Subject: Mapping aircraft for our field teams

Hello,

We map invasive plants in river meadows. Our multicopters land for a fresh battery too often, so we want an electric fixed-wing survey drone, ten a year. It is a mid-priced tool: repairable and sensibly made, not a showpiece.

It carries two cameras looking straight down, 0.87 kg together. One is 120 x 67 x 45 mm with a 55 mm lens barrel, the other 110 x 63 x 36 mm with a 63 mm barrel. One flight should cover 20 km at 17 m/s. We already own 14.8 V, 5 Ah packs (145 x 48 x 35 mm, 460 g) and want to keep them; plan on about 300 W at full power.

Ready to fly it should weigh under 4 kg and span less than 2 m. Packed, with at most one small hand tool, the largest piece must lie in a car boot 1.7 m by 0.9 m.

There are no runways. We launch with a ground bungee that pulls up to 150 N through a ring of 4 mm wire. Landings are on grass, sinking at up to 1 m/s. In the air allow 3.8 g, with a safety factor of 1.5. Between flights it lies in full sun at 35 °C.

Batteries and memory cards are changed in the field without tools. Whoever arms the motor must have their hands at least 300 mm from the propeller. If the motor or its supply fails, we must still be able to steer it down.

Your workshop and its partners should cover it: wood and metal machining, laser cutting, sheet forming, welding, 3D printing, composite laminating, moulding, casting and electronics assembly.

Please send us a proposal.

Regards,
Field survey group

# The design

**What the meadow asks of the aircraft**

I take a design mass of 3.0 kg, or 29.4 N.
- Launch: 150 N / 3.0 kg = 50 m/s², about 5 g.
- Landing: 1 m/s stopped in 8.5 mm of turf and skid gives 59 m/s², so about 175 N if the tail touches first.
- Pull-up: 3.8 g puts 56 N on each half of the wing.

**1. A flying wing with its propeller behind**

A tail on a boom makes a longer aircraft and puts the tail where grass catches it. A flying wing needs only two moving surfaces. A nose propeller would meet the grass first, so the propeller goes aft.

The wing has about 0.46 m² including the flat part of the winglets. At a lift coefficient of 0.8 it stalls near 11.4 m/s, well below 17 m/s. The section turns up at the tail, so that it trims without a tailplane.

**2. Blades that fold, instead of legs**

The 356 mm propeller turns 15 mm above the parting plane of the shells. A fixed blade could reach 163 mm below that plane and the belly only 42 mm, so it would need legs over 120 mm long. Instead, the controller brakes the motor and the airstream folds the blades aft by 97 degrees. A tail skid keeps them off firm ground to 10 degrees nose up.

**3. Cameras in line, on soft mounts**

Side by side, with their long sides across the track, the cameras need 230 mm, and the bay between its ribs is 190 mm wide. One behind the other they fit, both lenses on the centre line. The battery lies ahead of them and balances the motor. Two pegs under the wing mark the balance line, 373 mm behind the nose.

Four silicone balls of 3 N/mm carry 0.93 kg of cradle and cameras. Their natural frequency is √(12,000/0.93)/2π = 18 Hz, against about 58 Hz from the propeller in cruise.

**4. Formed skins on a wooden skeleton**

A laminated glass and foam skin weighs perhaps 0.45 kg/m². Formed ASA, 0.75 mm thick, weighs 0.80 kg/m², about 0.3 kg more over the whole aircraft. The mass limit allows that, and forming saves laying up every shell by hand. Full sun overrules this choice, as the check against the brief shows.

The thin skin needs close support: 18 plywood ribs and 24 spruce stringers. The widest strip between spar and stringers is about 35 mm clear.

**5. A spar that crosses the bay**

Carbon caps, 6 x 1 mm, lie above and below a 1.5 mm plywood web. Neglecting the wing's own weight, 44 N of lift acts 0.32 m outside the bay rib: 14 N m. Over 43.6 mm between caps that is 320 N, or 480 N with the safety factor. Each cap is swept 21.7 degrees, so it carries 480/cos 21.7° = 517 N, or 86 MPa.

The swept caps meet at the centre line, where 3 mm birch plates bridge them. A plate is 34 mm wide there, and the force passes up to 29 mm off its middle: 480/102 + 480 x 29/578 = 29 MPa. Birch bears about 40 MPa along its face grain. A bent aluminium joiner carries shear between the webs.

**6. Winglets that pull off**

Without winglets the wing is 1,500 mm wide. Each winglet slides on by a 5 mm carbon rod, a tab and a pin, and one M3 screw keeps it there. A 6 N m tip strike puts 490 MPa in the rod.

**7. Launch pull into the keels**

The hook opens aft, so the ring drops off as the aircraft overtakes the bungee. Its base is bonded inside the shell over about 1,300 mm²: 150 N gives about 0.1 MPa. A shoulder on its spine also pulls on the back of the nose former, which is lapped into two plywood keels.

**8. Drive and elevons**

- **Propeller:** a 390 rpm/V motor gives 60/(2π x 390) = 0.0245 N m/A, so 0.5 N m at 21 A. At 5,000 rpm that is 262 W at the shaft from 311 W. It drives directly, and its ball bearings take the 18 N thrust. A 2 mm aluminium cross passes the load to the laminate bulkhead.
- **Elevons:** each is 372 mm long with a mean chord of 61 mm. At 25 m/s, with a hinge coefficient of 0.47, it needs 0.25 N m, and bending the hinge strip fully takes 0.04 N m more. The servo's 0.54 N m stall torque at 6 V, through levers of 16 and 24 mm, gives 0.8 N m, and a little less on its 5.5 V supply; the continuous rating at the hinge is 0.27 N m, less than the 0.29 N m in all, so the time the servo may hold full deflection at that speed must be settled.
- **Hinges:** one ply of aramid, 0.1 mm thick, bends 22 degrees over a 2 mm gap. Its strain is 0.05 x 0.384/2 = 1 per cent.

**9. Two supplies from one battery**

The motor has a 30 A fuse and an arming plug. The servos have their own 3 A fuse and regulator, so a blown motor fuse leaves the elevons working. Power leads run along the port bay rib; the magnetometer sits on the starboard web. Servo leads run in paper tubes through the ribs.

**How the pieces are made, at ten a year**

- **Shells:** formed ASA, trimmed on a router. Each half is open at the parting, so it leaves its tool.
- **Hatch, covers, frames, winglets, elevons, skids, laps, cradle:** powder-printed PA12, which needs no tools for curved pieces. Hollow ones need holes to let the powder out.
- **Ribs, webs, keels, formers, trays:** laser-cut birch plywood, flat, with slots and tabs that locate them.
- **Stringers:** sawn spruce, 2 x 4 mm.
- **Spar joiner and motor cross:** laser-cut aluminium; only the joiner is bent.
- **Propeller adapter and yoke:** 7075 aluminium, turned and milled. The spinner is turned acetal.
- **Motor bulkhead and horns:** routed phenolic laminate.
- **Small pieces:** laser-cut aramid hinge strips and foam pads, threaded stainless pushrods, and one circuit board of our own to fire the cameras.
- **Bought:** motor, servos, blades, carbon strip, rod and tube, battery, cameras, avionics, latch, window glass, damping balls and fasteners.

**Order of assembly**

1. Slot and bond the skeleton with its spar.
2. Lay the lower shell in its cradle; bond in inlet, hook, belly skid, laps and skeleton, then pegs and tail skid.
3. Bond frames and arming well into the upper shell, and close the wing under a vacuum bag.
4. Fit pitot mast, winglets, elevons and servos.
5. Fit the motor, then the electronics from above.
6. Fit windows, cradle, cameras, battery and lids.
7. Fit the propeller last. The arming plug goes in on the launching line.

For service, the hatch opens by a thumb latch. The avionics cover behind it has four screws.

**Check against the brief**

- **Two cameras, 0.87 kg:** met; both fit the cradle and look down through windows.
- **20 km at 17 m/s:** to be tested. The flight lasts 19.6 minutes; 80 per cent of 74 Wh allows 181 W. At an assumed glide ratio of 10 and half the power lost in the drive, cruise takes 100 W.
- **14.8 V pack, about 300 W:** met; the tray takes the 145 x 48 x 35 mm pack, and the motor draws 311 W at rated current.
- **Under 4 kg:** met at the 3.0 kg design mass. My tally of pieces comes nearer 3.3 kg, which still passes but raises the flight and landing loads by a tenth.
- **Span under 2 m:** met, about 1,790 mm.
- **Boot 1.7 x 0.9 m:** met, 1,500 x 755 mm with winglets off and blades folded; one 2 mm hex key frees the winglets.
- **150 N bungee:** to be tested; the bond is lightly loaded and the 4 mm ring passes the 5 mm mouth.
- **1 m/s on grass:** to be tested, once the stresses from 193 N at the tail (at 3.3 kg) are calculated for skid, former and keels.
- **3.8 g with a factor of 1.5:** caps and plates pass on paper, even at 3.3 kg: 95 MPa in carbon that bears several hundred, and 32 MPa in birch that bears 40. The whole wing is to be load-tested.
- **Full sun at 35 °C:** missed on paper, and the weakest point. A 35 mm strip buckles at 3.8 x 2,000 x (0.75/35)² = 3.5 MPa, which about 18 K of heating can cause. From a 20 °C workshop, the warm air alone brings 15 K, and sun on blue paint at least 20 K more. The strip ahead of the inboard trailing edge is about 60 mm wide in both shells and buckles at 18 x (35/60)² = 6 K, so the lower one ripples even in the shade. Both shells must be laminated in glass, foam and a heat-resistant resin, which expands far less; that costs two moulds and hand work. Their plies and thickness have to be worked out, and with them the fit of every piece that now sits against a 0.75 mm skin. How hot the battery and the glue joints get in the parked aircraft isn't shown either, and needs a calculation against their makers' limits.
- **No tools for battery and cards:** met; the hatch has a thumb latch, the pack hook-and-loop straps and a pull-out plug, and each camera lifts out from under one strap for its card.
- **Arming 300 mm from the propeller:** not met from every side: about 340 mm at the plug and 305 mm at the arming switch, if the hand reaches in from ahead. From the side, half a 90 mm palm leaves 305 - 45 = 260 mm. Both must move into the nose; room for them and their longer leads has to be worked out.
- **Steerable if the motor or its supply fails:** met for the motor, missed for the supply. A fault in the motor or its branch leaves the elevons working; a fault in the battery, its plug or the power module still stops them. A small second battery with its own regulator must then feed autopilot, receiver and servos. It belongs under the hatch, to be changed without tools; its size, place and weight, which shifts the balance, have to be worked out.
- **Mid-priced:** not costed; parts and hours must be priced before release.
- **Repairable:** in part. Winglets, servos, motor and electronics come out, but spar and ribs lie behind glued shells, and we still owe a way to mend them.

The balance point lies an estimated 7 per cent of the mean chord ahead of neutral, which flight tests must confirm.

**Hands near the propeller, one battery, a hot skin**

The model that follows still has its arming gear on the shoulder, a single battery and formed shells. All three hold up its release: two can hurt someone, and the shells are glued on for good.

design.py (build123d, millimetres) builds the pieces and their assembly, and ends with product, the parts list, where each made piece names the folder of its shop programs. Its other words: bodies: what moves as one, the first standing still; joins: how the copies of a body hold; joints: a tree, each at 0 in the pose drawn; stops: copies that meet at the end of a range; loops: pins that close a linkage; cables: drawn only; order: each copy with the way it comes from, and how far; show: about six seconds of the product at work; yearly: how many are made in a year; spec: the ratings, loads, sizes and flows of such a product; drives: what moves each axis; tools: tool points with their payload; balances: it walks, flies, swims or balances. Part 1 of 4:

FILE: design.py
"""Electric flying-wing survey drone. x runs to the port tip, y aft from the nose, z up from the parting of the shells."""

import functools
import math

from build123d import *


FLIGHT_Z = 110.4
UP, DOWN = 1, -1
PORT, STARBOARD = 1, -1
BOND = 0.1  # glue line
RIM_BOND = 0.16  # between the rims of the shells
PLAY = 0.3  # tab in a slot
SLIDE = 0.4  # a side, between sintered pieces that slide
STANDING, HANGING = (Align.CENTER, Align.CENTER, Align.MIN), (Align.CENTER, Align.CENTER, Align.MAX)

# ---- Outer shape: one row at each step of the span (nose y, tail y, top, belly, crown of top, crown of belly)
BODY_STEP = 40
BODY_ROWS = [
    (0, 554, 71, 41, 0.40, 0.46),
    (32, 554, 66, 39, 0.39, 0.46),
    (108, 554, 53, 31, 0.38, 0.43),
    (176, 554, 40, 23, 0.34, 0.38),
    (220, 554, 32, 18, 0.30, 0.33),
    (246, 557, 28, 16, 0.28, 0.31),
    (266, 564, 26, 15, 0.28, 0.31),
]
ROOT_X, SEAM_X = BODY_STEP * (len(BODY_ROWS) - 1), 750
SEAM_ROW = (504, 676, 13, 9, 0.28, 0.31)  # less camber than the root: aerodynamic washout
FOIL_CROWN, FOIL_TAPER, FOIL_STEPS = 0.26, 0.55, 20  # the section's thickness
REFLEX = 0.07  # slope by which the mean line turns up at the tail; with it the wing trims at 18 m/s with its elevons in line
TAIL_Y = BODY_ROWS[0][1]
TAIL_HALF, TAIL_UP, TAIL_DOWN = 100, 44, 15  # motor fairing
EDGE_HALF = 0.4  # half of the trailing edge's thickness
SHEET, SKIN = 0.76, 0.75
COVER_T = SKIN + BOND  # hatch and covers lie flush on frames under the skin
FRAME_T = 1.6
SHELL_PAST, SHELL_SKIRT = 20, 4  # how far the inner face runs on past the trimmed edges
TRIM_R = 2
LAP_W, LAP_T, LAP_THROAT, LAP_JOINTS = 12, 1, 0.88, (160, 460)  # the strip that laps and locates both rims inside the leading edge, in lengths that fit the powder bed

# ---- Winglet: rows along its bent span (length, nose y, tail y, top, belly, washout)
WINGLET_FLAT, WINGLET_BEND_R, WINGLET_ANGLE = 83, 35, 80
WINGLET_ROWS = [
    (0, *SEAM_ROW[:4], 0),
    (42, 525, 689, 12, 8.5, 0.7),
    (83, 550, 707, 11, 7.5, 1.5),
    (108, 579, 732, 10, 6.5, 2.3),
    (132, 608, 756, 9, 6, 3),
    (170, 637, 766, 8, 5.5, 3),
    (282, 708, 784, 4.5, 3, 3),
]
WINGLET_CAP = [(285, 712, 784, 4, 2.7, 3), (288, 724, 783, 2, 1.4, 3)]
WINGLET_SECTIONS, WINGLET_WALL, SEAM_GAP = 25, 0.8, 0.3
WINGLET_WEBS, WINGLET_WEB_T, WINGLET_ROOT_T = (0.30, 0.56), 1.6, 1.2  # two webs keep the bend from flattening, and carry rod and tab
WINGLET_DRAINS = {0.2: 7, 0.43: 9, 0.7: 5}  # chord fraction and diameter of the holes that let the powder out
TIP_ROD_D, TIP_ROD_IN, TIP_ROD_OUT, TIP_ROD_Z, TIP_BOSS_D, SLEEVE_D, SLEEVE_L = 5, 75, 55, 2, 8, 7, 78  # 6 N m from a tip strike are 490 MPa in the carbon rod, and 80 N on each rib
TIP_TAB_CHORD, TIP_TAB_SIZE, TIP_SCREW_AT, TIP_PIN_CHORD, TIP_PIN_D, TIP_PIN_L = 0.58, (15, 9, 7.5), 9, 0.11, 4, 8  # tab and pin set the incidence

# ---- Spar, ribs and trays
PLY, THICK_PLY = 1.5, 3
SPAR_CHORD, REAR_WEB_CHORD = 0.28, 0.64
CAP_W, CAP_T, SPAR_START = 6, 1, 2
BAY_X, FAIRING_RIB_X, ROOT_RIB_X, MID_RIB_X, INNER_RIB_X, SERVO_RIB_X, OUTER_RIB_X, SLEEVE_RIB_X = 96, 156, 217, 295, 372, 455, 560, 680
TIP_RIB_X = SEAM_X - 1 - PLY / 2
RIB_MARGIN, LAP_Z = 7, -2  # wood round a lightening hole; height at which rib and web lap
RIB_HOLES = {  # lightening holes, from y to y
    BAY_X: [(156, 194), (234, 282), (326, 385), (445, 466), (490, 512)],
    FAIRING_RIB_X: [(230, 306), (326, 394), (400, 467), (489, 516)],
    ROOT_RIB_X: [(268, 330), (382, 420), (426, 468)],
    MID_RIB_X: [(305, 361), (381, 424), (430, 468)],
    INNER_RIB_X: [(341, 392), (412, 467)],
    SERVO_RIB_X: [(380, 425), (445, 468), (488, 514)],
    OUTER_RIB_X: [(430, 466), (486, 540)],
    SLEEVE_RIB_X: [(494, 514), (540, 574)],
    TIP_RIB_X: [],
}
PANEL_RIBS = list(RIB_HOLES)[1:]
STRINGER_W, STRINGER_H = 2, 4
NOSE_LINE, MID_LINES, TAIL_LINES = 0.18, (0.41, 0.525), (REAR_WEB_CHORD, 0.77)
STRINGERS = {  # length, the rib at the outer end, and the chord fraction and skin of each; the servo's cover parts the two middle ones of the upper skin
    "Long stringer": (582, TIP_RIB_X, [(NOSE_LINE, UP), *[(line, DOWN) for line in (NOSE_LINE, *MID_LINES)]]),
    "Inner stringer": (257, SERVO_RIB_X, [(line, UP) for line in MID_LINES]),
    "Outer stringer": (218, TIP_RIB_X, [(line, UP) for line in MID_LINES]),
    "Tail stringer": (165, INNER_RIB_X, [(line, side) for line in TAIL_LINES for side in (UP, DOWN)]),
}
LEAD_Y, LEAD_Z, CONDUIT_D, CONDUIT_BORE, CONDUIT_X = 478, 0.8, 9.5, 9, (93, 458)  # a servo's lead is pushed through plug first, which is 8.3 across its corners
LEAD_RIBS = [x for x in RIB_HOLES if x <= SERVO_RIB_X]
WEB_HOLE_PITCH = 34
JOINER_T, JOINER_R, JOINER_LEG, JOINER_H, JOINER_Z, JOINER_BOLT = 1, 1, 22, 36, 7, 14
BAY_HALF = BAY_X - PLY / 2
SPAR_PLATE = [(60, -8), (BAY_HALF, 18), (BAY_HALF, 48), (76, 48), (70, 31), (56, 26)]  # half of its outline, from the spar's apex
TAB_W = 30
FRONT_TRAY_Z, FRONT_TRAY_Y, FRONT_TAB_Y = -12, (89, 246), 214
REAR_FRAME_Y, FRAME_TAB_Z, FRAME_TAB_H = 430, -8, 10  # behind the cameras it ties the keels to the bay ribs
REAR_TRAY_Z, REAR_TRAY_Y, REAR_TRAY_HALF = 2, (REAR_FRAME_Y - THICK_PLY / 2, 528), 70
TAIL_FORMER_Y, FORMER_Y, FORMER_TOP = 526, FRONT_TRAY_Y[0] - PLY / 2, 14
BEARER_Y, STOP_W, STOP_H, STOP_PAD_Z = 238.5, 40, 26, 14  # its upright stops the battery from behind
KEEL_X, KEEL_TAB_L, KEEL_TABS_Y, TIE_ROOM = 37, 10, (110, 206, 442, 514), 2  # between its tabs it leaves room for the ties under the trays
KEEL_LAPS = {FORMER_Y: -16, BEARER_Y: -26, REAR_FRAME_Y: -14, TAIL_FORMER_Y: -7}  # height at which a keel laps each cross member
KEEL_HOLES = [(160, -24.5, 30, 8), (218, -26.5, 20, 11), (310, -22, 13, 13), (340, -21.5, 12, 12), (370, -20.5, 12, 12), (400, -19.5, 11, 11),
              (460, -12.5, 28, 12), (494, -10.5, 26, 8)]  # y, z, length and height
M3_CLEAR, TAPPING_CLEAR, TAPPING_PILOT, TAPPING_L, SKIN_CLEAR = 3.2, 2.4, 1.8, 9.5, 3.4
INSERT_D, INSERT_L = 4, 5  # M3 heat-set insert

# ---- Elevons and their linkage
HINGE_CHORD, SHROUD_CHORD, HINGE_GAP = 0.72, 0.69, 2
CUTOUT_X, END_GAP = INNER_RIB_X + PLY / 2 + 0.5, 2.5
ELEVON_X = (CUTOUT_X + END_GAP, SEAM_X - END_GAP)
ELEVON_RANGE, ELEVON_WALL, LIP_ANGLE = 22, 0.8, 40
STRIP_W, STRIP_T, STRIP_L = 20, 0.1, 376  # over the gap, 22 degrees strain one ply by 1 %, and take 0.04 N m
HORN_X, HORN_R, HORN_T, HORN_FOOT = 505, 24, 2, (6, 28, 4.6)  # foot: from, to, and its floor over the hinge
SERVO_AHEAD, SERVO_HIGH, ARM_R, ARM_T = 66, 11.5, 16, 2
SERVO_L, SERVO_W, SERVO_AXIS, SERVO_EARS, SERVO_EAR_T, SERVO_PITCH = 32.4, 17, 8.3, 44, 2.5, 39
SERVO_DOWN, SERVO_UP, SERVO_COLLAR, SERVO_SPLINE = 21, 7.5, 2.5, 5.8  # 24-tooth spline
SERVO_EAR_U = SERVO_UP + SERVO_COLLAR + 2.5  # from the ears' underside to the middle of the arm
SERVO_HOLES = [SERVO_AXIS - SERVO_L / 2 + way * SERVO_PITCH / 2 for way in (1, -1)]
COVER_AT, COVER_SIZE, COVER_GAP, COVER_SCREWS = (-15.5, -56), (53, 58), 0.4, (44, 49)
SERVO_PLUG, SERVO_PLUG_AT = (25, 10.5, 4), (-24, -57)  # on the lower skin, between its stringers and under the servo
CLEVIS_L, CLEVIS_BARREL, CLEVIS_PIN, ROD_D, ROD_THREAD, ROD_ENTERS = 20, 8, 1.6, 2, 10, 7
CLEVIS_EYE = CLEVIS_PIN + 0.05
LINK_L = math.hypot(SERVO_AHEAD, SERVO_HIGH + ARM_R - HORN_R)
ROD_L = round(LINK_L - 2 * (CLEVIS_L - ROD_ENTERS))

# ---- Hatch, inlet, skid, pegs and pitot mast
HATCH_CORNERS = [(36, 77, 20), (88, 185, 90), (88, 490, 40), (72, 538, 16)]  # the opening under hatch and avionics cover: half width, y, corner radius
HATCH_GAP, FRAME_LAP, FRAME_LEDGE, FRAME_LIP = 0.8, 6, 5, 4
HATCH_FRONT, HATCH_REAR = HATCH_CORNERS[0][1], 452
COVER_BAR, COVER_RIB_Y, STRIKE = (3, 6.5), 497, (14, 6, 9)  # the cover's front bar, thick and deep; the block on it that takes the bolt
AVIONICS_SCREWS = [(84, 461), (48, 534)]
FRAME_JOINT_Y = 270  # the frame is longer than the powder bed
KNEE_Y, KNEE_W, KNEE_H = (220, 340, 410, 442), 10, 6.5  # the frame bears on the bay ribs
HATCH_RIBS, HATCH_RIB_HALF, HATCH_RIB_H, HATCH_RIB_T, HATCH_HEM = {150: 6, 210: 7, 255: 7.5, 300: 5.5, 360: 5, 393: 6, 438: 5}, 79, 5, 1.2, 4  # y and depth of each
HATCH_STRINGERS = {0: 100, 28: 150, 56: 210}  # x, and the y from which it runs to the last rib
SCOOP_Y, SCOOP_L, SCOOP_HALF, SCOOP_H = 312, 36, 80, 5
TONGUE_W, TONGUE_T, TONGUE_L, TONGUE_SLANT, TONGUE_PLAY, TONGUE_PAD = 20, 2.4, 8, 21, 0.25, 1.5  # it lies flat under the frame's front
HATCH_TILT, LIFT_TAB, LIFT_TAB_Y = 4, (18, 2.4, 7), 406  # the hatch is lifted by its tab, and then drawn aft
LATCH_Z, LATCH_BODY, LATCH_Y, LATCH_TRAVEL, BOLT_D, BOLT_OUT = 42.5, (9, 28, 7), 430, 8, 3, 8.5
INLET_Y, INLET_SIZE, INLET_ROOF = 40, (30, 46), -7
SKID_Y, SKID_W, SKID_NOSE_W, SKID_T = (200, 432), 82, 22, 1
HOOK_W, HOOK_Y, HOOK_THROAT_Y, HOOK_Z, HOOK_T = 6, (71, 108), 88, -41.5, 4  # for the ring of a launching bungee, 150 N
HOOK_BASE, HOOK_BASE_Y, HOOK_SCREWS_Y, HOOK_SCREW_D = (14, 1.6), (68, 178), (130, 172), 2.9
HOOK_SPINE_T, HOOK_SPINE_H, HOOK_SHOULDER = 4, 8, 2  # the spine bridges the throat, through a notch in the nose former
TAIL_SKID_Y, TAIL_SKID_Z, TAIL_SKID_T, TAIL_SKID_FOOT, TAIL_SKID_SUNK = (492, 553), -32, 4, 20, 8  # in the lee of the belly, it keeps the motor and the folded blades off the ground to 10 degrees nose up
PEG_Y, PEG_D, PEG_H, PEG_STEM = 373, 9, 9, 6
MAST_X, MAST_Y, MAST_H, MAST_LEAN, MAST_CHORD, MAST_T, MAST_DUCT = -262, 314, 50, 14, 22, 7, (4.1, 9)
PROBE_D, PROBE_L, PROBE_BEND, PROBE_STEM, NIPPLE_D, NIPPLE_L, NIPPLE_PITCH = 4, 32, 4, 54, 1.8, 5, 3.2

# ---- Propeller
THRUST_Z, BLADE_ANGLE = 15, 44
BULKHEAD_T, BULKHEAD_HALF, BULKHEAD_WINDOW, BULKHEAD_NOTCH_Z = 2, 78, (46, 40, 8), -3  # the keels' ends lie in its two notches, and set the thrust line
BULKHEAD_Y = TAIL_Y - 1  # its aft face
VENT_AT, VENT_D, NUT_HOLE = (49, -7), 14, 4.2
CROSS_T, CROSS_BOLTS, CROSS_HUB, CROSS_ARM, CROSS_BORE = 2, (66, 18), 34, 9, 11
MOTOR_D, MOTOR_H, MOTOR_BASE, MOTOR_STATOR, MOTOR_STACK, MOTOR_DEEP = 58, 27, 49, 50, 10, 4
MOTOR_PCD, MOTOR_SEAT, MOTOR_SHAFT, ADAPTER_PCD = 25, 29, 4, 22  # four M3 on each circle
FLANGE_T, BOSS_D, BOSS_TOP, SHAFT_D, SHAFT_FIT, SHAFT_TOP = 2.5, 15, 11, 6, 0.03, 31
RELIEF_D, RELIEF_W, PILOT_DEPTH, SPINNER_TAP, EDGE_BREAK = 4.6, 2, 5, 7.5, 0.5
M3_DRILL, PILOT_DRILL, DRILLED_PAST = 2.5, 3.8, 1  # the drills go deeper than tap and reamer
DOWEL_D, DOWEL_SLIP, DOWEL_R, DOWEL_L, DOWEL_SUNK = 2, 2.4, 5.25, 10, 5.5  # ISO 8752 spring pin: up to 2.4 across where it stands free
YOKE_L, YOKE_W, YOKE_T, YOKE_HUB, YOKE_FLOOR, YOKE_CORNER = 58, 14, 10.5, 22, 2, 2
PIVOT_R, PIVOT_Z, PIVOT_HOLE, FORK_W, FORK_R = 23, 6.5, 3.1, 8.2, 1.75
ROOT_W, ROOT_R = 8, PIVOT_Z - YOKE_FLOOR - 0.05  # the standard 8 mm blade root with a 3 mm pivot
BLADE_FOLD = 97  # the tips come within 4 of the axis
FORK_BACK = round(PIVOT_R - (ROOT_R + (PIVOT_Z - YOKE_T) * math.cos(math.radians(BLADE_FOLD))) / math.sin(math.radians(BLADE_FOLD)), 2)
PROP_PITCH = 305
BLADE_ROWS = [(31, 7, 6.5), (45, 16, 5), (65, 26, 3.8), (90, 31, 3), (120, 29, 2.3), (150, 21, 1.6), (168, 13, 1.2), (178, 5, 0.8)]  # radius, chord, thickness
SPINNER_L, SPINNER_BAND, SPINNER_TIP, SPINNER_BORE, SPINNER_ROOM, SPINNER_SEAT, SPINNER_RECESS = 26, 7, 8, 13, 10, 13, 6
YOKE_TOP = BOSS_TOP + YOKE_T

# ---- Cameras (width, height, depth, grip width, grip depth, lens diameter, lens length, lens over the base) and their bay
VISIBLE_CAMERA, INFRARED_CAMERA = (120, 67, 30, 28, 15, 55, 29, 31), (110, 63, 27, 25, 9, 63, 20, 32)
LENS_Y, CAMERA_Z, CAMERA_OFFSET, MOUNT_H, TRIPOD_Z, TRIPOD_D = (319, 390), (16, 8), 6, 6, 14, 6.35  # 1/4-20 UNC socket
CAMERA_SIZES = (VISIBLE_CAMERA, INFRARED_CAMERA)
CRADLE_Z, CRADLE_WALL, CRADLE_SIDE, CRADLE_PLAY, EAR_W, EAR_T = (-4, 18), 1.2, 1.6, 0.4, 14, 1.6
PAD_SIZE, PAD_T, PAD_SQUEEZED = (14, 46), 2, 1.5
CAMERA_STRAP_W, CAMERA_STRAP_T, CAMERA_STRAP_AT, EYE_Z, EYE_BAR = 12, 1, 13, (6, 10), 2  # beside the ears, and over the pads
BUFFER_X, BUFFER_Y, BUFFER_Z, BUFFER_D, BUFFER_H, BUFFER_NECK, BUFFER_FLANGE = 76, (312, 396), -2, 13, 12, 7, (10, 2)  # four balls of 3 N/mm under 0.93 kg: 18 Hz, against the propeller's 58 in cruise
SWAY = 2.5  # the cradle's free travel; then its ears meet the brackets, or its walls the keels
BRACKET_PEG, BRACKET_PEG_Z, BRACKET_PEG_PITCH = 4, -6, 12
GLASS_D, GLASS_T, GLASS_TOP, APERTURE = 50, 1.5, -25, 42
GASKET_T, GASKET_SQUEEZED, RING_T, RING_SCREW_R, COLLAR_D, WELL_W = 4, 2.7, 1.6, 29.5, 55, 67

# ---- Equipment (size, and the middle of its footprint)
BATTERY, BATTERY_AT = (48, 145, 35), (0, 162)
STRAP_W, STRAP_T, STRAP_Y = 20, 1.5, (128, 204)
POWER_MODULE, POWER_AT, PLUG, PHASE_PLUG, PLUG_ENTERS = (21, 36, 10), (57, 163), (16, 16, 8), (12, 16, 5.4), 7  # XT60 and MR30
FUSE_HOLDER, FUSE_AT, FUSE_WAY, FUSE, FUSE_BLADE, FUSE_PITCH = (30, 32, 10), (54, 206), 10, (5.1, 19.1, 12.3), (0.65, 5.2, 6.5), 9.3  # ISO 8820-3 type C
REGULATOR, REGULATOR_AT = (15, 30, 10), (82, 214)
WELL_AT, WELL, WELL_Z, WELL_WALL, WELL_FLANGE = (122, 250), (22, 38), 21, 1.2, 5  # the arming plug lies sunk in the port shoulder, 350 ahead of the propeller
SWITCH_D, SWITCH_L, SWITCH_AT = 10, 12, (122, 285)
MODEM, MODEM_AT, AERIAL_PITCH = (30, 57, 13), (-44, 170), 16
BOARD, BOARD_AT, BOARD_HOLES, BOARD_LIFT = (42, 40, 1.6), (-51, 224), (35, 33), 8.5
BOARD_PLUGS = {"battery": (16, 5), "modem": (-7, -16), "autopilot": (-17, 1), "infrared": (-6, 16), "visible": (6, 16)}  # JST PH, 2 mm pitch; the battery's is a JST XH, which fits no other
AIRSPEED, AIRSPEED_AT = (13, 22, 10), (-82, 216)
GNSS, GNSS_AFT = (36, 36, 9), 8  # on the upper spar plate, behind the apex
COMPASS, COMPASS_X = (20, 16, 5), 136  # on the starboard shear web, where fingers reach it through the bay rib
AUTOPILOT, AUTOPILOT_AT, DAMPER, DAMPER_PITCH = (67, 50, 10), (0, 464), (12, 12, 3), (52, 36)
CONTROLLER, CONTROLLER_AT = (25, 52, 10), (14, 508)  # across the tray, in the draught to the motor
RECEIVER, RECEIVER_AT = (20, 38, 7), (-53, 458)
SENSOR, SENSORS_AT = (22, 12, 5), [(RECEIVER_AT[0], 494), (RECEIVER_AT[0], 512)]
TIE_W, TIE_T = 2.5, 1
HARNESS, HARNESS_TIES = (12, 6), [(322, 33), (396, 17)]  # a bundle along each bay rib, and y and z of its ties


# ======================================================================= The outer shape
def between(rows, at, end_rate=None):
    """The row at a place, on curves that run through the rows (place, sizes ...) without overshoot."""
    def rate(i):
        chords = [[(v - u) / (b[0] - a[0]) for u, v in zip(a, b)] for a, b in zip(rows[max(i - 1, 0):i + 1], rows[max(i, 1):i + 2])]
        if i == len(rows) - 1 and end_rate:
            return [1, *end_rate]
        return [(p + q) / 2 if p * q > 0 else 0 for p, q in zip(chords[0], chords[-1])]
    k = max(i for i in range(len(rows) - 1) if i == 0 or rows[i][0] <= at)
    h = rows[k + 1][0] - rows[k][0]
    t = (at - rows[k][0]) / h
    return [(1 + 2 * t) * (1 - t) ** 2 * a + t * (1 - t) ** 2 * h * p + t * t * (3 - 2 * t) * b + t * t * (t - 1) * h * q
            for a, b, p, q in zip(rows[k], rows[k + 1], rate(k), rate(k + 1))]


def panel_row(x):
    return [a + (b - a) * (x - ROOT_X) / (SEAM_X - ROOT_X) for a, b in zip(BODY_ROWS[-1], SEAM_ROW)]


@functools.cache
def row(x):
    if abs(x) >= ROOT_X:
        return panel_row(abs(x))
    rows = [(k * BODY_STEP, *BODY_ROWS[abs(k)]) for k in range(-1, len(BODY_ROWS))]
    return between(rows, abs(x), [b - a for a, b in zip(panel_row(0), panel_row(1))])[1:]


def foil(t, high, crown, end=EDGE_HALF):
    """Height of one side of a section at t, the root of the chord fraction: high at the crown, end at the tail."""
    shift = crown * (1 - FOIL_CROWN) / (FOIL_CROWN * (1 - crown))
    shape = lambda r: r * (1 - r * r) * (1 - FOIL_TAPER * r * r)
    return (high - end * crown ** 5) * shape(t / math.sqrt(t * t + shift * (1 - t * t))) / shape(math.sqrt(FOIL_CROWN)) + end * t ** 10


def reflex(t, chord):
    """How far the mean line dips ahead of the tail."""
    return REFLEX * chord * t ** 6 * (1 - t * t)


def spot(x, t, side):
    nose, tail, top, belly, top_crown, belly_crown = row(x)
    high, crown, end = (top, top_crown, TAIL_UP) if side == UP else (belly, belly_crown, TAIL_DOWN)
    fairing = math.cos(math.pi / 2 * min(abs(x) / TAIL_HALF, 1)) ** 2
    wing = math.sin(math.pi / 2 * min(max(abs(x) - TAIL_HALF, 0) / (ROOT_X - TAIL_HALF), 1)) ** 2
    return Vector(x, nose + (tail - nose) * t * t, side * foil(t, high, crown, EDGE_HALF + (end - EDGE_HALF) * fairing) - wing * reflex(t, tail - nose))


def outward(x, t, side):
    along, across = spot(x, t + 1e-4, side) - spot(x, t - 1e-4, side), spot(x + 0.01, t, side) - spot(x - 0.01, t, side)
    return across.cross(along).normalized() * side


def under(x, t, side, wall):
    """The point of the section at x that lies a wall's thickness under the skin."""
    n = outward(x, t, side)
    return spot(x, t, side) - Vector(0, n.Y, n.Z) * (wall / (n.Y ** 2 + n.Z ** 2))


def skin_z(x, y, side, wall=0.0):
    nose, tail = row(x)[:2]
    t = math.sqrt(max(y - nose, 0) / (tail - nose))
    for _ in range(6 if wall else 0):
        t = math.sqrt(max(t * t + (y - under(x, t, side, wall).Y) / (tail - nose), 0))
    return under(x, t, side, wall).Z


def chord_y(x, fraction):
    """y of a straight line along the panel, at a fraction of its chord."""
    nose, tail = panel_row(abs(x))[:2]
    return nose + (tail - nose) * fraction


def curve(points):
    return Edge.make_spline(points, parameters=list(range(len(points))))


def closed(*edges):
    """A wire through these edges, with straight lines across the gaps between them."""
    gaps = [(a @ 1, b @ 0) for a, b in zip(edges, edges[1:] + edges[:1])]
    return Wire([e for edge, (p, q) in zip(edges, gaps) for e in [edge] + ([Edge.make_line(p, q)] if (p - q).length > 1e-5 else [])])


def section(x, side, wall, past, skirt):
    points = [under(x, k / FOIL_STEPS, side, wall) for k in range(FOIL_STEPS + 1)]
    ways = [(under(x, t + 1e-3, side, wall) - under(x, t - 1e-3, side, wall)) / (2e-3 * FOIL_STEPS) for t in (0, 1)]
    edge = Edge.make_spline(points, ways, parameters=list(range(FOIL_STEPS + 1)), scale=False)
    nose, tail = points[0], points[-1]
    if not skirt:
        return closed(edge, Edge.make_line((x, tail.Y, 0), nose))
    end = tail + ways[1].normalized() * past
    return closed(edge, Edge.make_line(tail, end), Edge.make_line((x, end.Y + (side * end.Z + skirt) / 10, -side * skirt), (x, nose.Y - skirt / 10, -side * skirt)))


@functools.cache
def skin(side, x0, x1, wall=0.0, past=SHELL_PAST, skirt=40):
    """All that lies a wall's thickness inside one side of the skin, over a part of the body or of a panel."""
    stations = range(x0, x1 + 1, 10) if abs(x0 + x1) < 2 * ROOT_X else (x0, x1)
    return Solid.make_loft([section(x, side, wall, past, skirt) for x in stations], ruled=len(stations) == 2)


def whole_skin(side, wall=0.0, past=0, skirt=0):
    ends = (-SEAM_X - past, -ROOT_X, ROOT_X, SEAM_X + past)
    left, middle, right = (skin(side, a, b, wall, past, skirt) for a, b in zip(ends, ends[1:]))
    return middle.fuse(left, right)


def body_skin(side, wall=0.0):
    return skin(side, -TAIL_HALF, TAIL_HALF, wall)


def panel_skin(side, wall=0.0, way=PORT):
    return skin(side, *sorted((way * ROOT_X, way * OUTER_RIB_X)), wall)


def opposite(place, flat=False):
    """The same place on the starboard side, for a piece that is symmetric about its XZ plane, or (flat) its XY plane."""
    plane, flip = Plane(place), lambda v: Vector(-v.X, v.Y, v.Z)
    return Plane(flip(plane.origin), flip(plane.x_dir), flip(plane.z_dir) * (-1 if flat else 1)).location


def pair(place, flat=False):
    return [place, opposite(place, flat)]


def along(start, end, up):
    """A place at start whose X points to end, and whose Z lies nearest to up."""
    way = (Vector(end) - Vector(start)).normalized()
    return Plane(start, way, Vector(up) - way * way.dot(Vector(up))).location


# ======================================================================= Lines and places of the wing
SPAR_SWEEP = math.atan(chord_y(1, SPAR_CHORD) - chord_y(0, SPAR_CHORD))
REAR_SWEEP = math.atan(chord_y(1, REAR_WEB_CHORD) - chord_y(0, REAR_WEB_CHORD))
SPAR_END = (TIP_RIB_X - 0.3) / math.cos(SPAR_SWEEP)
CAP_L = round(SPAR_END - SPAR_START)


def line_z(x, fraction, side, wall):
    """Height under the skin along such a line, run on straight into the body."""
    a, b = (skin_z(at, chord_y(at, fraction), side, wall) for at in (MID_RIB_X, SEAM_X))
    return a + (b - a) * (x - MID_RIB_X) / (SEAM_X - MID_RIB_X)


def spar_z(x, side, depth=0.0):
    return line_z(x, SPAR_CHORD, side, SKIN + BOND + depth)


def hinge_point(x):
    return under(x, math.sqrt(HINGE_CHORD), DOWN, -STRIP_T / 2)


def web_place(fraction):
    """X along the web from the centre line, Y up, Z forward."""
    return along((0, chord_y(0, fraction), 0), (1, chord_y(1, fraction), 0), (0, -1, 0))


def cap_place(side):
    ends = [(x, chord_y(x, SPAR_CHORD), spar_z(x, side, CAP_T / 2)) for x in (SPAR_START * math.cos(SPAR_SWEEP), SEAM_X)]
    return along(*ends, (0, 0, 1))


def plate_place(side):
    """The middle of a spar plate, at the apex: both caps of one side lie in a plane that leans a little about x."""
    slope = (spar_z(1, side) - spar_z(0, side)) / math.tan(SPAR_SWEEP)
    return Plane((0, chord_y(0, SPAR_CHORD), spar_z(0, side) + side * (abs(slope) * CAP_W + THICK_PLY) / 2), (1, 0, 0), (0, -slope, 1)).location


def stringer_z(x, fraction, side, depth):
    return line_z(x, fraction, side, COVER_T + BOND) - side * depth


def stringer_places(name):
    """X runs inboard from the rib at its outer end."""
    _, end, lines = STRINGERS[name]
    return [p for line in lines for p in pair(along(*[(x, chord_y(x, line[0]), stringer_z(x, *line, STRINGER_H / 2)) for x in (end + PLAY, 0)], (0, 0, 1)))]


def on_skin(x, y, side, proud=0.0):
    """A place on the outside, with Z square to the skin."""
    nose, tail = row(x)[:2]
    t = math.sqrt((y - nose) / (tail - nose))
    out = outward(x, t, side)
    return Plane(spot(x, t, side) + out * proud, Vector(1, 0, 0) - out * out.X, out).location


def tip_tab_place():
    """On the inside of the lower skin, at the seam: X inboard along the spar, Z up."""
    ends = [(SEAM_X - u * math.cos(SPAR_SWEEP), chord_y(SEAM_X, TIP_TAB_CHORD) - u * math.sin(SPAR_SWEEP)) for u in (0, TIP_TAB_SIZE[0])]
    return along(*[(x, y, skin_z(x, y, DOWN, COVER_T)) for x, y in ends], -outward(SEAM_X, math.sqrt(TIP_TAB_CHORD), DOWN))


def crossing(place, x):
    """y and z at which a place's Z axis passes x."""
    start, way = place.position, Plane(place).z_dir
    return tuple(start + way * ((x - start.X) / way.X))[1:]


def on_lower_skin(place):
    """The place below this one, inside the lower shell."""
    x, y, _ = place.position
    nose, tail = row(x)[:2]
    t = math.sqrt((y - nose) / (tail - nose))
    up, way = -outward(x, t, DOWN), Plane(place).x_dir
    return Plane(under(x, t, DOWN, COVER_T), way - up * up.dot(way), up).location


def rib_places(x):
    return [Plane.YZ.offset(way * x).location for way in (PORT, STARBOARD)]


HINGE = along(hinge_point(HORN_X), hinge_point(SEAM_X), (0, 0, 1))  # X outboard along the hinge, Y aft, at the horn
STRIP = along(hinge_point(sum(ELEVON_X) / 2), hinge_point(SEAM_X), outward(sum(ELEVON_X) / 2, math.sqrt(HINGE_CHORD), DOWN))
SERVO = HINGE * Plane((-SERVO_EAR_U, -SERVO_AHEAD, SERVO_HIGH), (0, -1, 0), (1, 0, 0)).location
ARM = HINGE * Plane((0, -SERVO_AHEAD, SERVO_HIGH), (0, 0, 1), (1, 0, 0)).location
HORN = HINGE * Plane.YZ.location
LINK = HINGE * along((0, -SERVO_AHEAD, SERVO_HIGH + ARM_R), (0, 0, HORN_R), (1, 0, 0))
LINK_ENDS = [LINK, LINK * Pos(LINK_L, 0, 0) * Rot(0, 0, 180)]
WEBS = pair(web_place(SPAR_CHORD), flat=True)
JOINER_START = (JOINER_R - PLY / 2) * math.tan(SPAR_SWEEP)  # where a leg leaves the bend, along the web
JOINER = WEBS[1] * Pos(JOINER_START, JOINER_Z, -PLY / 2 - JOINER_T) * Rot(0, 0, 180)
JOINER_SEATS = pair(WEBS[0] * Pos(JOINER_START + JOINER_BOLT, JOINER_Z, PLY / 2 + JOINER_T))
BULKHEAD = Plane((0, BULKHEAD_Y, THRUST_Z), (-1, 0, 0), (0, 1, 0)).location  # Z aft along the shaft, Y up
MOTOR = BULKHEAD * Pos(0, 0, CROSS_T)
ROTOR = MOTOR * Rot(0, 0, 180 + BLADE_ANGLE)
ADAPTER = ROTOR * Pos(0, 0, MOTOR_H)
YOKE = ADAPTER * Pos(0, 0, BOSS_TOP)
BLADES = [YOKE * Rot(0, 0, turn) * Pos(PIVOT_R, 0, PIVOT_Z) for turn in (0, 180)]
CAMERAS = [Pos(0, y, z) * Rot(0, 0, turn) for y, z, turn in zip(LENS_Y, CAMERA_Z, (0, 180))]
MAST_TOP = Vector(MAST_X, MAST_Y - MAST_LEAN, skin_z(MAST_X, MAST_Y, UP) + MAST_H)
PROBE = Pos(MAST_TOP)
PROBE_LEAN = math.degrees(math.atan2(MAST_LEAN, MAST_H - 2))
BATTERY_SOCKET = Pos(0, -2.5, POWER_MODULE[2] + PLUG_ENTERS + 1) * Rot(-90, 0, 0)  # on the power module; a plug enters along Y
STEM = Rot(PROBE_LEAN, 0, 0)  # from the probe's corner, -Z runs down its stem
TIP_TAB = tip_tab_place()
TIP_WAY = -Plane(TIP_TAB).x_dir  # the port winglet slides off this way
TIP_ROD = Plane((SEAM_X, chord_y(SEAM_X, SPAR_CHORD) + (PLY + SLEEVE_D + BOND) / 2 / math.cos(SPAR_SWEEP), TIP_ROD_Z), z_dir=TIP_WAY).location
TIP_PIN = Plane((SEAM_X, chord_y(SEAM_X, TIP_PIN_CHORD), TIP_ROD_Z), z_dir=TIP_WAY).location
TIP_INSERT = TIP_TAB * Pos(TIP_SCREW_AT, 0, 0) * Rot(180, 0, 0)
HOOK_SEATS = [on_skin(0, y, DOWN) for y in HOOK_SCREWS_Y]
HOOK_SPINE_Z = skin_z(0, FORMER_Y, DOWN) + HOOK_SPINE_H
AVIONICS_SEATS = [p for x, y in AVIONICS_SCREWS for p in pair(on_skin(x, y, UP, 0.4))]
LATCH = Pos(0, LATCH_Y, LATCH_Z) * Rot(0, 0, 180)  # under the hatch; its bolt points aft
SWITCH = on_skin(*SWITCH_AT, UP, 2 * BOND)
WELL_PLACE = Pos(*WELL_AT, WELL_Z)
TONGUE = Pos(0, HATCH_FRONT + FRAME_LEDGE, skin_z(0, HATCH_FRONT + FRAME_LEDGE, UP) - COVER_T - FRAME_T - TONGUE_PAD) * Rot(TONGUE_SLANT, 0, 0)  # under the frame's ledge: Y up the slope
HATCH_PIVOT = Pos(0, HATCH_FRONT + HATCH_GAP, skin_z(0, HATCH_FRONT + HATCH_GAP, UP, COVER_T)) * Rot(TONGUE_SLANT + HATCH_TILT, 0, 0)  # its front edge; once tilted, it leaves along Y
FRONT_TRAY, REAR_TRAY = Pos(0, 0, FRONT_TRAY_Z), Pos(0, 0, REAR_TRAY_Z)
CONTROLLER_PLACE = Pos(*CONTROLLER_AT) * Rot(0, 0, 90)
FRONT_TIES = {"Power module": (POWER_MODULE, [Pos(*POWER_AT) * Pos(0, y) for y in (-13, 8)]), "Fuse holder": (FUSE_HOLDER, [Pos(*FUSE_AT) * Pos(0, -13)]),  # each unit's size, and its ties' places
              "Servo regulator": (REGULATOR, [Pos(*REGULATOR_AT)]), "Modem": (MODEM, [Pos(*MODEM_AT)]), "Airspeed sensor": (AIRSPEED, [Pos(*AIRSPEED_AT) * Pos(0, -6)])}
REAR_TIES = {"Speed controller": (CONTROLLER, [CONTROLLER_PLACE]), "Radio receiver": (RECEIVER, [Pos(*RECEIVER_AT)])}


def grid(size):
    return [(i * size[0] / 2, j * size[1] / 2) for i in (1, -1) for j in (1, -1)]


def ring_of(radius, count, start=0):
    return [(radius * math.cos(a), radius * math.sin(a)) for a in (math.radians(start + 360 * k / count) for k in range(count))]


def cover_screws():
    """The seats of the port servo cover's four screws."""
    spots = [Pos(COVER_AT[0] + u, COVER_AT[1] + v) for u, v in grid(COVER_SCREWS)]
    return [HINGE * s * Pos(0, 0, skin_z(p.X, p.Y, UP) - p.Z + 0.4) for s in spots for p in [(HINGE * s).position]]


def pad_places(camera):
    """Under the plain end of a camera's face, and under its grip."""
    width, height, _, grip_w, grip_d = camera[:5]
    y = height / 2 - camera[7]
    return [Pos(CAMERA_OFFSET - width / 2 + PAD_SIZE[0] / 2 + 1, y, -PAD_SQUEEZED), Pos(CAMERA_OFFSET + (width - grip_w) / 2, y, -grip_d - PAD_SQUEEZED)]


def strap_place(k):
    """Over the middle of a camera's width, at the height of the parting."""
    return CAMERAS[k] * Pos(CAMERA_OFFSET, CAMERA_STRAP_AT, -CAMERA_Z[k])


# ======================================================================= Outlines that several pieces share
def hatch_outline(grow=0.0):
    with BuildSketch() as outline:
        Polygon(*both_halves([corner[:2] for corner in HATCH_CORNERS]), align=None)
        for _, y, radius in HATCH_CORNERS:
            fillet([v for v in outline.vertices() if any(abs(abs(v.X) - a) + abs(v.Y - y) < 1e-6 for a, b, _ in HATCH_CORNERS if b == y)], radius)
        if grow:
            offset(amount=grow)
    return outline.sketch


def cover_outline(grow=0.0):
    way = Plane(HINGE).x_dir
    middle = (HINGE * Pos(*COVER_AT)).position
    with BuildSketch() as outline:
        with Locations((middle.X, middle.Y)):
            RectangleRounded(COVER_SIZE[0] + 2 * grow, COVER_SIZE[1] + 2 * grow, 5 + grow, rotation=math.degrees(math.atan2(way.Y, way.X)))
    return outline.sketch


def inlet_outline(grow=0.0):
    with BuildSketch() as outline:
        with Locations((0, INLET_Y)):
            SlotOverall(INLET_SIZE[1] + 2 * grow, INLET_SIZE[0] + 2 * grow, rotation=90)
    return outline.sketch


def mast_outline(grow=0.0):
    with BuildSketch() as outline:
        with Locations((MAST_X, MAST_Y)):
            SlotOverall(MAST_CHORD + 2 * grow, MAST_T + 2 * grow, rotation=90)
    return outline.sketch


def well_outline(grow=0.0):
    with BuildSketch() as outline:
        with Locations(WELL_AT):
            RectangleRounded(WELL[0] + 2 * grow, WELL[1] + 2 * grow, 4 + grow)
    return outline.sketch


def belly_slot(y0, y1, width):
    """The opening through which the hook or the tail skid passes."""
    with BuildSketch() as outline:
        with Locations((0, (y0 + y1) / 2)):
            RectangleRounded(width, y1 - y0, 1.6)
    return outline.sketch


def tail_skid_slot(grow=0.0):
    return belly_slot(TAIL_FORMER_Y + PLY / 2 + BOND - grow, BULKHEAD_Y - BULKHEAD_T - BOND + grow, TAIL_SKID_T + 2 * grow)


def keel_slots(y0, y1):
    """For the keels' tabs in a tray."""
    with BuildSketch() as slots:
        with Locations(*[(way * KEEL_X, y) for way in (PORT, STARBOARD) for y in KEEL_TABS_Y if y0 < y < y1]):
            Rectangle(THICK_PLY + PLAY, KEEL_TAB_L + PLAY)
    return slots.sketch


def tie_slots(width, place):
    with BuildSketch() as slots:
        with Locations(*[place * Pos(way * (width + TIE_T) / 2, 0) for way in (1, -1)]):
            Rectangle(TIE_T + 1, TIE_W + 1.5)
    return slots.sketch


def both_halves(half):
    return [*half, *[(-x, y) for x, y in half[::-1]]]


def thumb_slot():
    with BuildSketch() as outline:
        with Locations((0, LATCH_Y - LATCH_TRAVEL / 2)):
            SlotCenterToCenter(LATCH_TRAVEL, BOLT_D + 0.6, rotation=90)
    return outline.sketch


def elevon_edge(x, side):
    """y at which a shell ends ahead of the elevon: the upper one shrouds its lip, the lower one carries its hinge."""
    return chord_y(x, SHROUD_CHORD) if side == UP else chord_y(x, HINGE_CHORD) - HINGE_GAP / 2


def shell_openings(side):
    """All that is routed out of a shell, seen from above."""
    reach = SEAM_X + SHELL_PAST
    with BuildSketch() as openings:
        corner = (CUTOUT_X, elevon_edge(CUTOUT_X, side))
        Polygon(corner, (reach, elevon_edge(reach, side)), (reach, reach), (CUTOUT_X, reach), align=None)
        fillet(openings.vertices().sort_by(Axis.Y)[0], TRIM_R)
        if side == UP:
            add(cover_outline(COVER_GAP))
        else:
            with Locations((ROOT_RIB_X, PEG_Y)):
                Circle(PEG_STEM / 2 + BOND)
            with Locations(tuple(TIP_INSERT.position)[:2]):
                Circle(SKIN_CLEAR / 2)
        mirror(about=Plane.YZ)
        if side == UP:
            add([hatch_outline(), mast_outline(PLAY), well_outline()])
            with Locations(SWITCH_AT):
                Circle(SWITCH_D / 2 + 1.5 * PLAY)
        else:
            add([inlet_outline(), belly_slot(HOOK_Y[0] - PLAY, HOOK_Y[1] + PLAY, HOOK_W + 2 * PLAY), tail_skid_slot(BOND)])
            with Locations(*[(0, y) for y in HOOK_SCREWS_Y]):
                Circle(SKIN_CLEAR / 2)
            with Locations((0, sum(LENS_Y) / 2)):
                SlotCenterToCenter(LENS_Y[1] - LENS_Y[0], WELL_W, rotation=90)
    return openings.sketch


# ======================================================================= Shells and what sits on them
def shell(side):
    with BuildPart() as half:
        add(whole_skin(side))
        split(bisect_by=Plane.XY.offset(side * RIM_BOND / 2), keep=Keep.TOP if side == UP else Keep.BOTTOM)
        add(whole_skin(side, SKIN, SHELL_PAST, SHELL_SKIRT), mode=Mode.SUBTRACT)
        extrude(shell_openings(side), amount=100, both=True, mode=Mode.SUBTRACT)
    return half.part


def make_upper_shell():
    return shell(UP)


def make_lower_shell():
    return shell(DOWN)


def lap_faces(x):
    """Points of the lap's outer and inner face, from below to above."""
    def flank(side):
        t = 0.1
        for _ in range(12):
            t *= math.sqrt(LAP_W / 2 / (spot(x, t, side) - spot(x, 0, side)).length)
        return [under(x, t * k / 4, side, COVER_T) for k in range(5)]
    outer = flank(DOWN)[:0:-1] + flank(UP)
    return outer, [Vector(x, p.Y - LAP_T / outward(x, 0, UP).Y, p.Z * LAP_THROAT) for p in outer]


def lap(stations):  # glued into the lower shell first, it stands stiff above the rim; the upper shell comes down on it, and the ribs butt on its back
    with BuildPart() as strip:
        add(Solid.make_loft([closed(curve(outer), curve(inner[::-1])) for outer, inner in map(lap_faces, stations)]))
    return strip.part


def mirrored(part):
    with BuildPart() as other:
        add(part)
        mirror(about=Plane.YZ, mode=Mode.REPLACE)
    return other.part


def make_nose_lap():
    return lap(range(-LAP_JOINTS[0], LAP_JOINTS[0] + 1, 10))


def make_port_inner_lap():
    return lap([LAP_JOINTS[0] + PLAY, *range(LAP_JOINTS[0] + 10, LAP_JOINTS[1] + 1, 10)])


def make_port_outer_lap():
    return lap([LAP_JOINTS[1] + PLAY, (LAP_JOINTS[1] + TIP_RIB_X) / 2, TIP_RIB_X + PLY / 2])


def make_starboard_inner_lap():
    return mirrored(make_port_inner_lap())


def make_starboard_outer_lap():
    return mirrored(make_port_outer_lap())


def layer(outline, outer, inner):
    """What lies between two skins, within an outline."""
    with BuildPart() as sheet:
        extrude(outline, amount=100, both=True)
        add(outer, mode=Mode.INTERSECT)
        add(inner, mode=Mode.SUBTRACT)
        add(sheet.solids().sort_by(SortBy.VOLUME)[-1], mode=Mode.REPLACE)
    return sheet.part


def scoop(wall):
    """The low air scoop across the crown of the hatch; with a wall, the way through it."""
    def wedge(x):
        high = SCOOP_H * (1 - 0.6 * (x / SCOOP_HALF) ** 4) - wall * 1.1
        y0, y1 = SCOOP_Y - wall / 2, SCOOP_Y + SCOOP_L * (0.4 if wall else 1)
        z0, z1 = skin_z(x, SCOOP_Y, UP), skin_z(x, SCOOP_Y + SCOOP_L, UP) - 0.4
        rear = z0 + high + (z1 - z0 - high - wall * 1.1) * (y1 - SCOOP_Y) / SCOOP_L
        return Wire.make_polygon([(x, y0, z0 - 6), (x, y0, z0 + high), (x, y1, rear), (x, y1, z1 - 6)])
    half = SCOOP_HALF - 2 * wall
    return Solid.make_loft([wedge(half * k / 8) for k in range(-8, 9)])


def cross_rib(y, half, depth, thick=HATCH_RIB_T):
    """A rib across the inside of the upper skin; it is cut to the skin where it is used."""
    with BuildPart() as rib:
        with BuildSketch(Plane.XZ.offset(-y)):
            add(Face(closed(curve([Vector(x, skin_z(x, y, UP) - depth) for x in (half * k / 4 for k in range(-4, 5))]), Edge.make_line((half, 100), (-half, 100)))))
        extrude(amount=thick / 2, both=True)
    return rib.part


def make_hatch():
    wide, thick, high = LIFT_TAB
    with BuildPart() as hatch:
        extrude(hatch_outline(-HATCH_GAP), amount=100)
        split(bisect_by=Plane.XZ.offset(HATCH_GAP / 2 - HATCH_REAR), keep=Keep.TOP)
        add(body_skin(UP), mode=Mode.INTERSECT)
        add(scoop(0))
        with BuildSketch(Plane.YZ * Pos(LIFT_TAB_Y, skin_z(0, LIFT_TAB_Y, UP))) as tab:  # a finger hooks under it while the thumb pushes the bolt
            Polygon((0, -5), (thick, -5), (thick, high), (-1.5 * thick, high), (-1.5 * thick, high - 1.6), (0, high - 2.6), align=None)
            fillet(tab.vertices().group_by(Axis.Y)[-1], 0.7)
        extrude(amount=wide / 2, both=True)
        add(body_skin(UP, COVER_T), mode=Mode.SUBTRACT)
        add(scoop(COVER_T), mode=Mode.SUBTRACT)
        with BuildPart():  # under the skin
            with BuildSketch(Plane(TONGUE * Plane.YZ.location)):  # tongue, with a lead-in
                top, root = -TONGUE_PLAY, 3
                Polygon((-TONGUE_L, top - 1), (-TONGUE_L, top - TONGUE_T), (2 * root, top - TONGUE_T), (5 * root, 1), (5 * root, 10), (root, 10), (root, top), (2 - TONGUE_L, top), align=None)
            extrude(amount=TONGUE_W / 2, both=True)
            with BuildSketch(Plane.YZ):  # seat of the latch; it runs on under the tab, and takes a pull against the closed bolt
                start, (front, rear), seat = list(HATCH_RIBS)[-2], (LATCH_Y + way * LATCH_BODY[1] / 2 for way in (-1, 1)), LATCH_Z + LATCH_BODY[2] / 2
                Polygon((start, skin_z(0, start, UP) - HATCH_RIB_H), (front, seat), (rear, seat), (rear, 100), (start, 100), align=None)
            extrude(amount=LATCH_BODY[0] / 2 + 1, both=True)
            with Locations((0, LIFT_TAB_Y + thick / 2, skin_z(0, LIFT_TAB_Y, UP) - 3)):
                Box(wide + 2, 4 * thick, 30, align=STANDING)
            for y, depth in HATCH_RIBS.items():  # the last rib is the hem
                add(cross_rib(y, HATCH_RIB_HALF if y > HATCH_CORNERS[1][1] else HATCH_RIB_HALF * 2 // 3, depth, HATCH_HEM if y == max(HATCH_RIBS) else HATCH_RIB_T))
            for x in sorted({way * x for x in HATCH_STRINGERS for way in (PORT, STARBOARD)}):  # stringers, which also bridge the scoop's throat
                front, rear = HATCH_STRINGERS[abs(x)], max(HATCH_RIBS)
                with BuildSketch(Plane.YZ.offset(x)):
                    add(Face(closed(curve([Vector(y, skin_z(x, y, UP) - HATCH_RIB_H + 0.3) for y in (front + (rear - front) * k / 8 for k in range(9))]), Edge.make_line((rear, 100), (front, 100)))))
                extrude(amount=HATCH_RIB_T / 2, both=True)
            add(body_skin(UP, COVER_T / 2), mode=Mode.INTERSECT)
        extrude(thumb_slot(), amount=100, mode=Mode.SUBTRACT)
    return hatch.part


def make_avionics_cover():  # with it off, a finger reaches every socket from above; its front bar carries the hatch's rear edge and takes the bolt
    front, half = HATCH_REAR - FRAME_LEDGE, HATCH_CORNERS[1][0] - FRAME_LEDGE - SLIDE
    with BuildPart() as cover:
        extrude(hatch_outline(-HATCH_GAP), amount=100)
        split(bisect_by=Plane.XZ.offset(-HATCH_GAP / 2 - HATCH_REAR), keep=Keep.BOTTOM)
        add(body_skin(UP), mode=Mode.INTERSECT)
        with Locations(*AVIONICS_SEATS):
            Cylinder(2.7, 3, align=HANGING)
        add(body_skin(UP, COVER_T), mode=Mode.SUBTRACT)
        with BuildPart():  # under the skin
            add(cross_rib(HATCH_REAR - 1, half, COVER_T + FRAME_T, 2 * FRAME_LEDGE - 2))
            add([cross_rib(front + COVER_BAR[0] / 2, half, COVER_T + FRAME_T + COVER_BAR[1], COVER_BAR[0]), cross_rib(COVER_RIB_Y, REAR_TRAY_HALF, HATCH_RIB_H)])
            with Locations((0, front + STRIKE[1] / 2, LATCH_Z - STRIKE[2] / 2)):
                Box(*STRIKE[:2], 30, align=STANDING)
            add(body_skin(UP, COVER_T / 2), mode=Mode.INTERSECT)
            add(Pos(0, HATCH_REAR + HATCH_GAP / 2) * Box(2 * BAY_X, 20, 100, align=(Align.CENTER, Align.MAX, Align.MIN), mode=Mode.PRIVATE) - body_skin(UP, COVER_T + BOND / 2), mode=Mode.SUBTRACT)
        with Locations(Pos(0, front, LATCH_Z) * Rot(90, 0, 0)):
            CounterSinkHole(BOLT_D / 2 + TONGUE_PLAY, BOLT_D / 2 + TONGUE_PLAY + 0.5, BOLT_OUT, 90)
        with Locations(*AVIONICS_SEATS):
            Hole(TAPPING_CLEAR / 2, 5)
    return cover.part

@functools.cache
def hatch_frame():
    band = hatch_outline(FRAME_LAP) - hatch_outline(-FRAME_LEDGE)
    rim = hatch_outline(FRAME_T - FRAME_LEDGE) - hatch_outline(-FRAME_LEDGE)
    with BuildPart() as frame:
        extrude(rim, amount=100)
        add(Pos(0, 0, -FRAME_LIP) * body_skin(UP, COVER_T + FRAME_T), mode=Mode.SUBTRACT)
        add(extrude(band, amount=100, mode=Mode.PRIVATE) - body_skin(UP, COVER_T + FRAME_T))
        inner, outer = HATCH_CORNERS[1][0] - FRAME_LEDGE + FRAME_T / 2, BAY_HALF - BOND
        for y in KNEE_Y:  # knees, each with a lead-in for the rib
            toe = skin_z(outer, y, UP) - KNEE_H
            with BuildSketch(Plane.XZ.offset(-y)):
                Polygon((inner, skin_z(inner, y, UP) - KNEE_H + 1), (outer - 0.8, toe), (outer, toe + 1.5), (outer, 100), (inner, 100), align=None)
                mirror(about=Plane.YZ)
            extrude(amount=KNEE_W / 2, both=True)
        with Locations(TONGUE * Pos(0, -0.3 - TONGUE_L / 2, 0)):  # the pad under which the hatch's tongue lies
            Box(TONGUE_W + 4, TONGUE_L, 10, align=STANDING)
        with Locations(*AVIONICS_SEATS):
            Cylinder(2.7, TAPPING_L + 0.5, align=HANGING)
        add(body_skin(UP, COVER_T), mode=Mode.INTERSECT)
        with Locations(TONGUE):
            Box(TONGUE_W + 2 * SLIDE, 3 * TONGUE_L, 10, align=HANGING, mode=Mode.SUBTRACT)
        with Locations(*AVIONICS_SEATS):
            Hole(TAPPING_PILOT / 2, TAPPING_L + 2)
    return frame.part


def make_front_hatch_frame():
    with BuildPart() as frame:
        add(hatch_frame())
        split(bisect_by=Plane.XZ.offset(BOND / 2 - FRAME_JOINT_Y), keep=Keep.TOP)
    return frame.part


def make_rear_hatch_frame():
    with BuildPart() as frame:
        add(hatch_frame())
        split(bisect_by=Plane.XZ.offset(-BOND / 2 - FRAME_JOINT_Y), keep=Keep.BOTTOM)
    return frame.part


def make_air_inlet():
    with BuildPart() as inlet:
        extrude(inlet_outline(4), amount=-60)  # flange
        add(body_skin(DOWN, COVER_T + 1), mode=Mode.SUBTRACT)
        extrude(Pos(0, 0, INLET_ROOF + 1) * inlet_outline(1), amount=-60)
        add(body_skin(DOWN, COVER_T), mode=Mode.INTERSECT)
        extrude(Pos(0, 0, INLET_ROOF) * inlet_outline(), amount=-60, mode=Mode.SUBTRACT)
        with Locations(*[(x, INLET_Y + INLET_SIZE[1] / 2, INLET_ROOF - 8) for x in (-8, 0, 8)]):  # grille into the battery bay
            Box(6, 20, 12, mode=Mode.SUBTRACT)
    return inlet.part


def make_arming_well():
    inside = lambda wall: skin(UP, BAY_X - 6, LAP_JOINTS[0], wall)
    with BuildPart() as well:
        extrude(well_outline(WELL_FLANGE), amount=100)
        add(inside(COVER_T + WELL_WALL), mode=Mode.SUBTRACT)
        extrude(Pos(0, 0, WELL_Z - WELL_WALL) * well_outline(WELL_WALL), amount=100)
        add(inside(COVER_T), mode=Mode.INTERSECT)
        with Locations(WELL_PLACE):
            Box(PLUG[0] + 3, PLUG[2] + 3, PLUG_ENTERS + 3, align=HANGING)
            Box(PLUG[0] + 2 * BOND, PLUG[2] + 2 * BOND, 2 * PLUG[1], mode=Mode.SUBTRACT)
        extrude(Pos(0, 0, WELL_Z) * well_outline(), amount=100, mode=Mode.SUBTRACT)
    return well.part


def make_launch_hook():
    """It opens aft, so that the ring drops off as the aircraft overtakes the bungee; its spine takes the pull, with a shoulder behind the nose former."""
    (front, tip), (start, end), skin_at = HOOK_Y, HOOK_BASE_Y, lambda y: skin_z(0, y, DOWN)
    shoulder, last_screw = FRONT_TRAY_Y[0] + BOND, HOOK_SCREWS_Y[1]
    with BuildPart() as hook:
        extrude(belly_slot(start, end, HOOK_BASE[0]), amount=-60)  # the base lies inside the shell
        add(body_skin(DOWN, COVER_T + HOOK_BASE[1]), mode=Mode.SUBTRACT)
        with BuildSketch(Plane.YZ):
            Polygon((front, -60), (last_screw, -60), (last_screw, skin_at(last_screw) + HOOK_SPINE_H), (shoulder, HOOK_SPINE_Z + HOOK_SHOULDER), (shoulder, HOOK_SPINE_Z), (front, HOOK_SPINE_Z),
                    align=None)
        extrude(amount=HOOK_SPINE_T / 2, both=True)
        with Locations(*HOOK_SEATS):
            Cylinder(3.5, TAPPING_L + 1, align=HANGING)
        add(body_skin(DOWN, COVER_T), mode=Mode.INTERSECT)
        with BuildPart():  # the hook itself
            with BuildSketch(Plane.YZ) as outline:
                heel, throat = HOOK_THROAT_Y - HOOK_T, HOOK_Z + HOOK_T + 2
                Polygon((front, skin_at(front) + 1.6), (front, skin_at(front)), (heel, HOOK_Z + 2), (tip, HOOK_Z), (tip, HOOK_Z + HOOK_T - 0.5), (HOOK_THROAT_Y, throat),
                        (HOOK_THROAT_Y, skin_at(HOOK_THROAT_Y)), (tip, skin_at(tip)), (tip, skin_at(tip) + 1.6), align=None)
                fillet(outline.vertices().filter_by(lambda v: abs(v.X - heel) < 1e-6), 10)
                fillet(outline.vertices().filter_by(lambda v: abs(v.X - HOOK_THROAT_Y) < 1e-6), 2)
            extrude(amount=HOOK_W / 2, both=True)
            extrude(belly_slot(front, tip, HOOK_W), amount=-60, mode=Mode.INTERSECT)
        with Locations(*HOOK_SEATS):
            Hole(0.4 * HOOK_SCREW_D, TAPPING_L + 2)
    return hook.part


def make_tail_skid():  # its tongue stands between the tail former and the motor bulkhead
    front, rear = TAIL_SKID_Y
    with BuildPart() as skid:
        extrude(belly_slot(front, rear, TAIL_SKID_FOOT), amount=-60)
        add(body_skin(DOWN, -BOND - SKID_T), mode=Mode.INTERSECT)
        with BuildSketch(Plane.YZ) as outline:
            Polygon((front + 2, 0), (front + 2, skin_z(0, front + 2, DOWN) - SKID_T / 2), (rear - 8, TAIL_SKID_Z - 0.5), (rear - 1, TAIL_SKID_Z - 0.5), (rear - 1, 0), align=None)
            fillet(outline.vertices().group_by(Axis.Y)[0], 4)
        extrude(amount=TAIL_SKID_T / 2 + 0.2, both=True)
        add(body_skin(DOWN, -BOND), mode=Mode.SUBTRACT)
        with BuildPart() as tongue:
            extrude(Pos(0, 0, skin_z(0, rear, DOWN) + TAIL_SKID_SUNK) * tail_skid_slot(), amount=-2 * TAIL_SKID_SUNK)
            chamfer(tongue.edges().group_by(Axis.Z)[-1], 0.6)
    return skid.part


def make_belly_skid():
    ledge = GLASS_TOP - GLASS_T - GASKET_SQUEEZED
    with BuildPart() as skid:
        with BuildSketch() as outline:
            half = [(SKID_NOSE_W / 2, SKID_Y[0]), (SKID_W / 2, LENS_Y[0] - SKID_W / 4), (SKID_W / 2, SKID_Y[1])]
            Polygon(*both_halves(half), align=None)
            fillet(outline.vertices().filter_by(lambda v: v.Y > SKID_Y[0] + 1), 36)
            fillet(outline.vertices().group_by(Axis.Y)[0], SKID_NOSE_W / 2 - 1)
        extrude(amount=-60)
        add(body_skin(DOWN, -BOND), mode=Mode.SUBTRACT)
        with BuildSketch(Plane.XY.offset(GLASS_TOP)):  # window collars
            with Locations(*[(0, y) for y in LENS_Y]):
                Circle(COLLAR_D / 2)
                with Locations(*ring_of(RING_SCREW_R, 3, -90)):
                    Circle(3)
        extrude(amount=-40)
        add(body_skin(DOWN, -BOND - SKID_T), mode=Mode.INTERSECT)
        with Locations(*[(0, y, GLASS_TOP) for y in LENS_Y]):
            CounterBoreHole(APERTURE / 2, GLASS_D / 2 + PLAY, GLASS_TOP - ledge)
            with Locations((0, 0, ledge - GLASS_TOP - 1.2)):  # the well flares with the lens's view
                Cone(APERTURE / 2 + 6.5, APERTURE / 2, 16, align=HANGING, mode=Mode.SUBTRACT)
            with Locations(*ring_of(RING_SCREW_R, 3, -90)):
                Hole(TAPPING_PILOT / 2, TAPPING_L - RING_T + 0.5)
    return skid.part


def make_window_ring():
    with BuildPart() as ring:
        with BuildSketch():
            Circle(COLLAR_D / 2)
            with Locations(*ring_of(RING_SCREW_R, 3, -90)):
                Circle(3)
                Circle(TAPPING_CLEAR / 2, mode=Mode.SUBTRACT)
            Circle(APERTURE / 2, mode=Mode.SUBTRACT)
        extrude(amount=RING_T)
    return ring.part
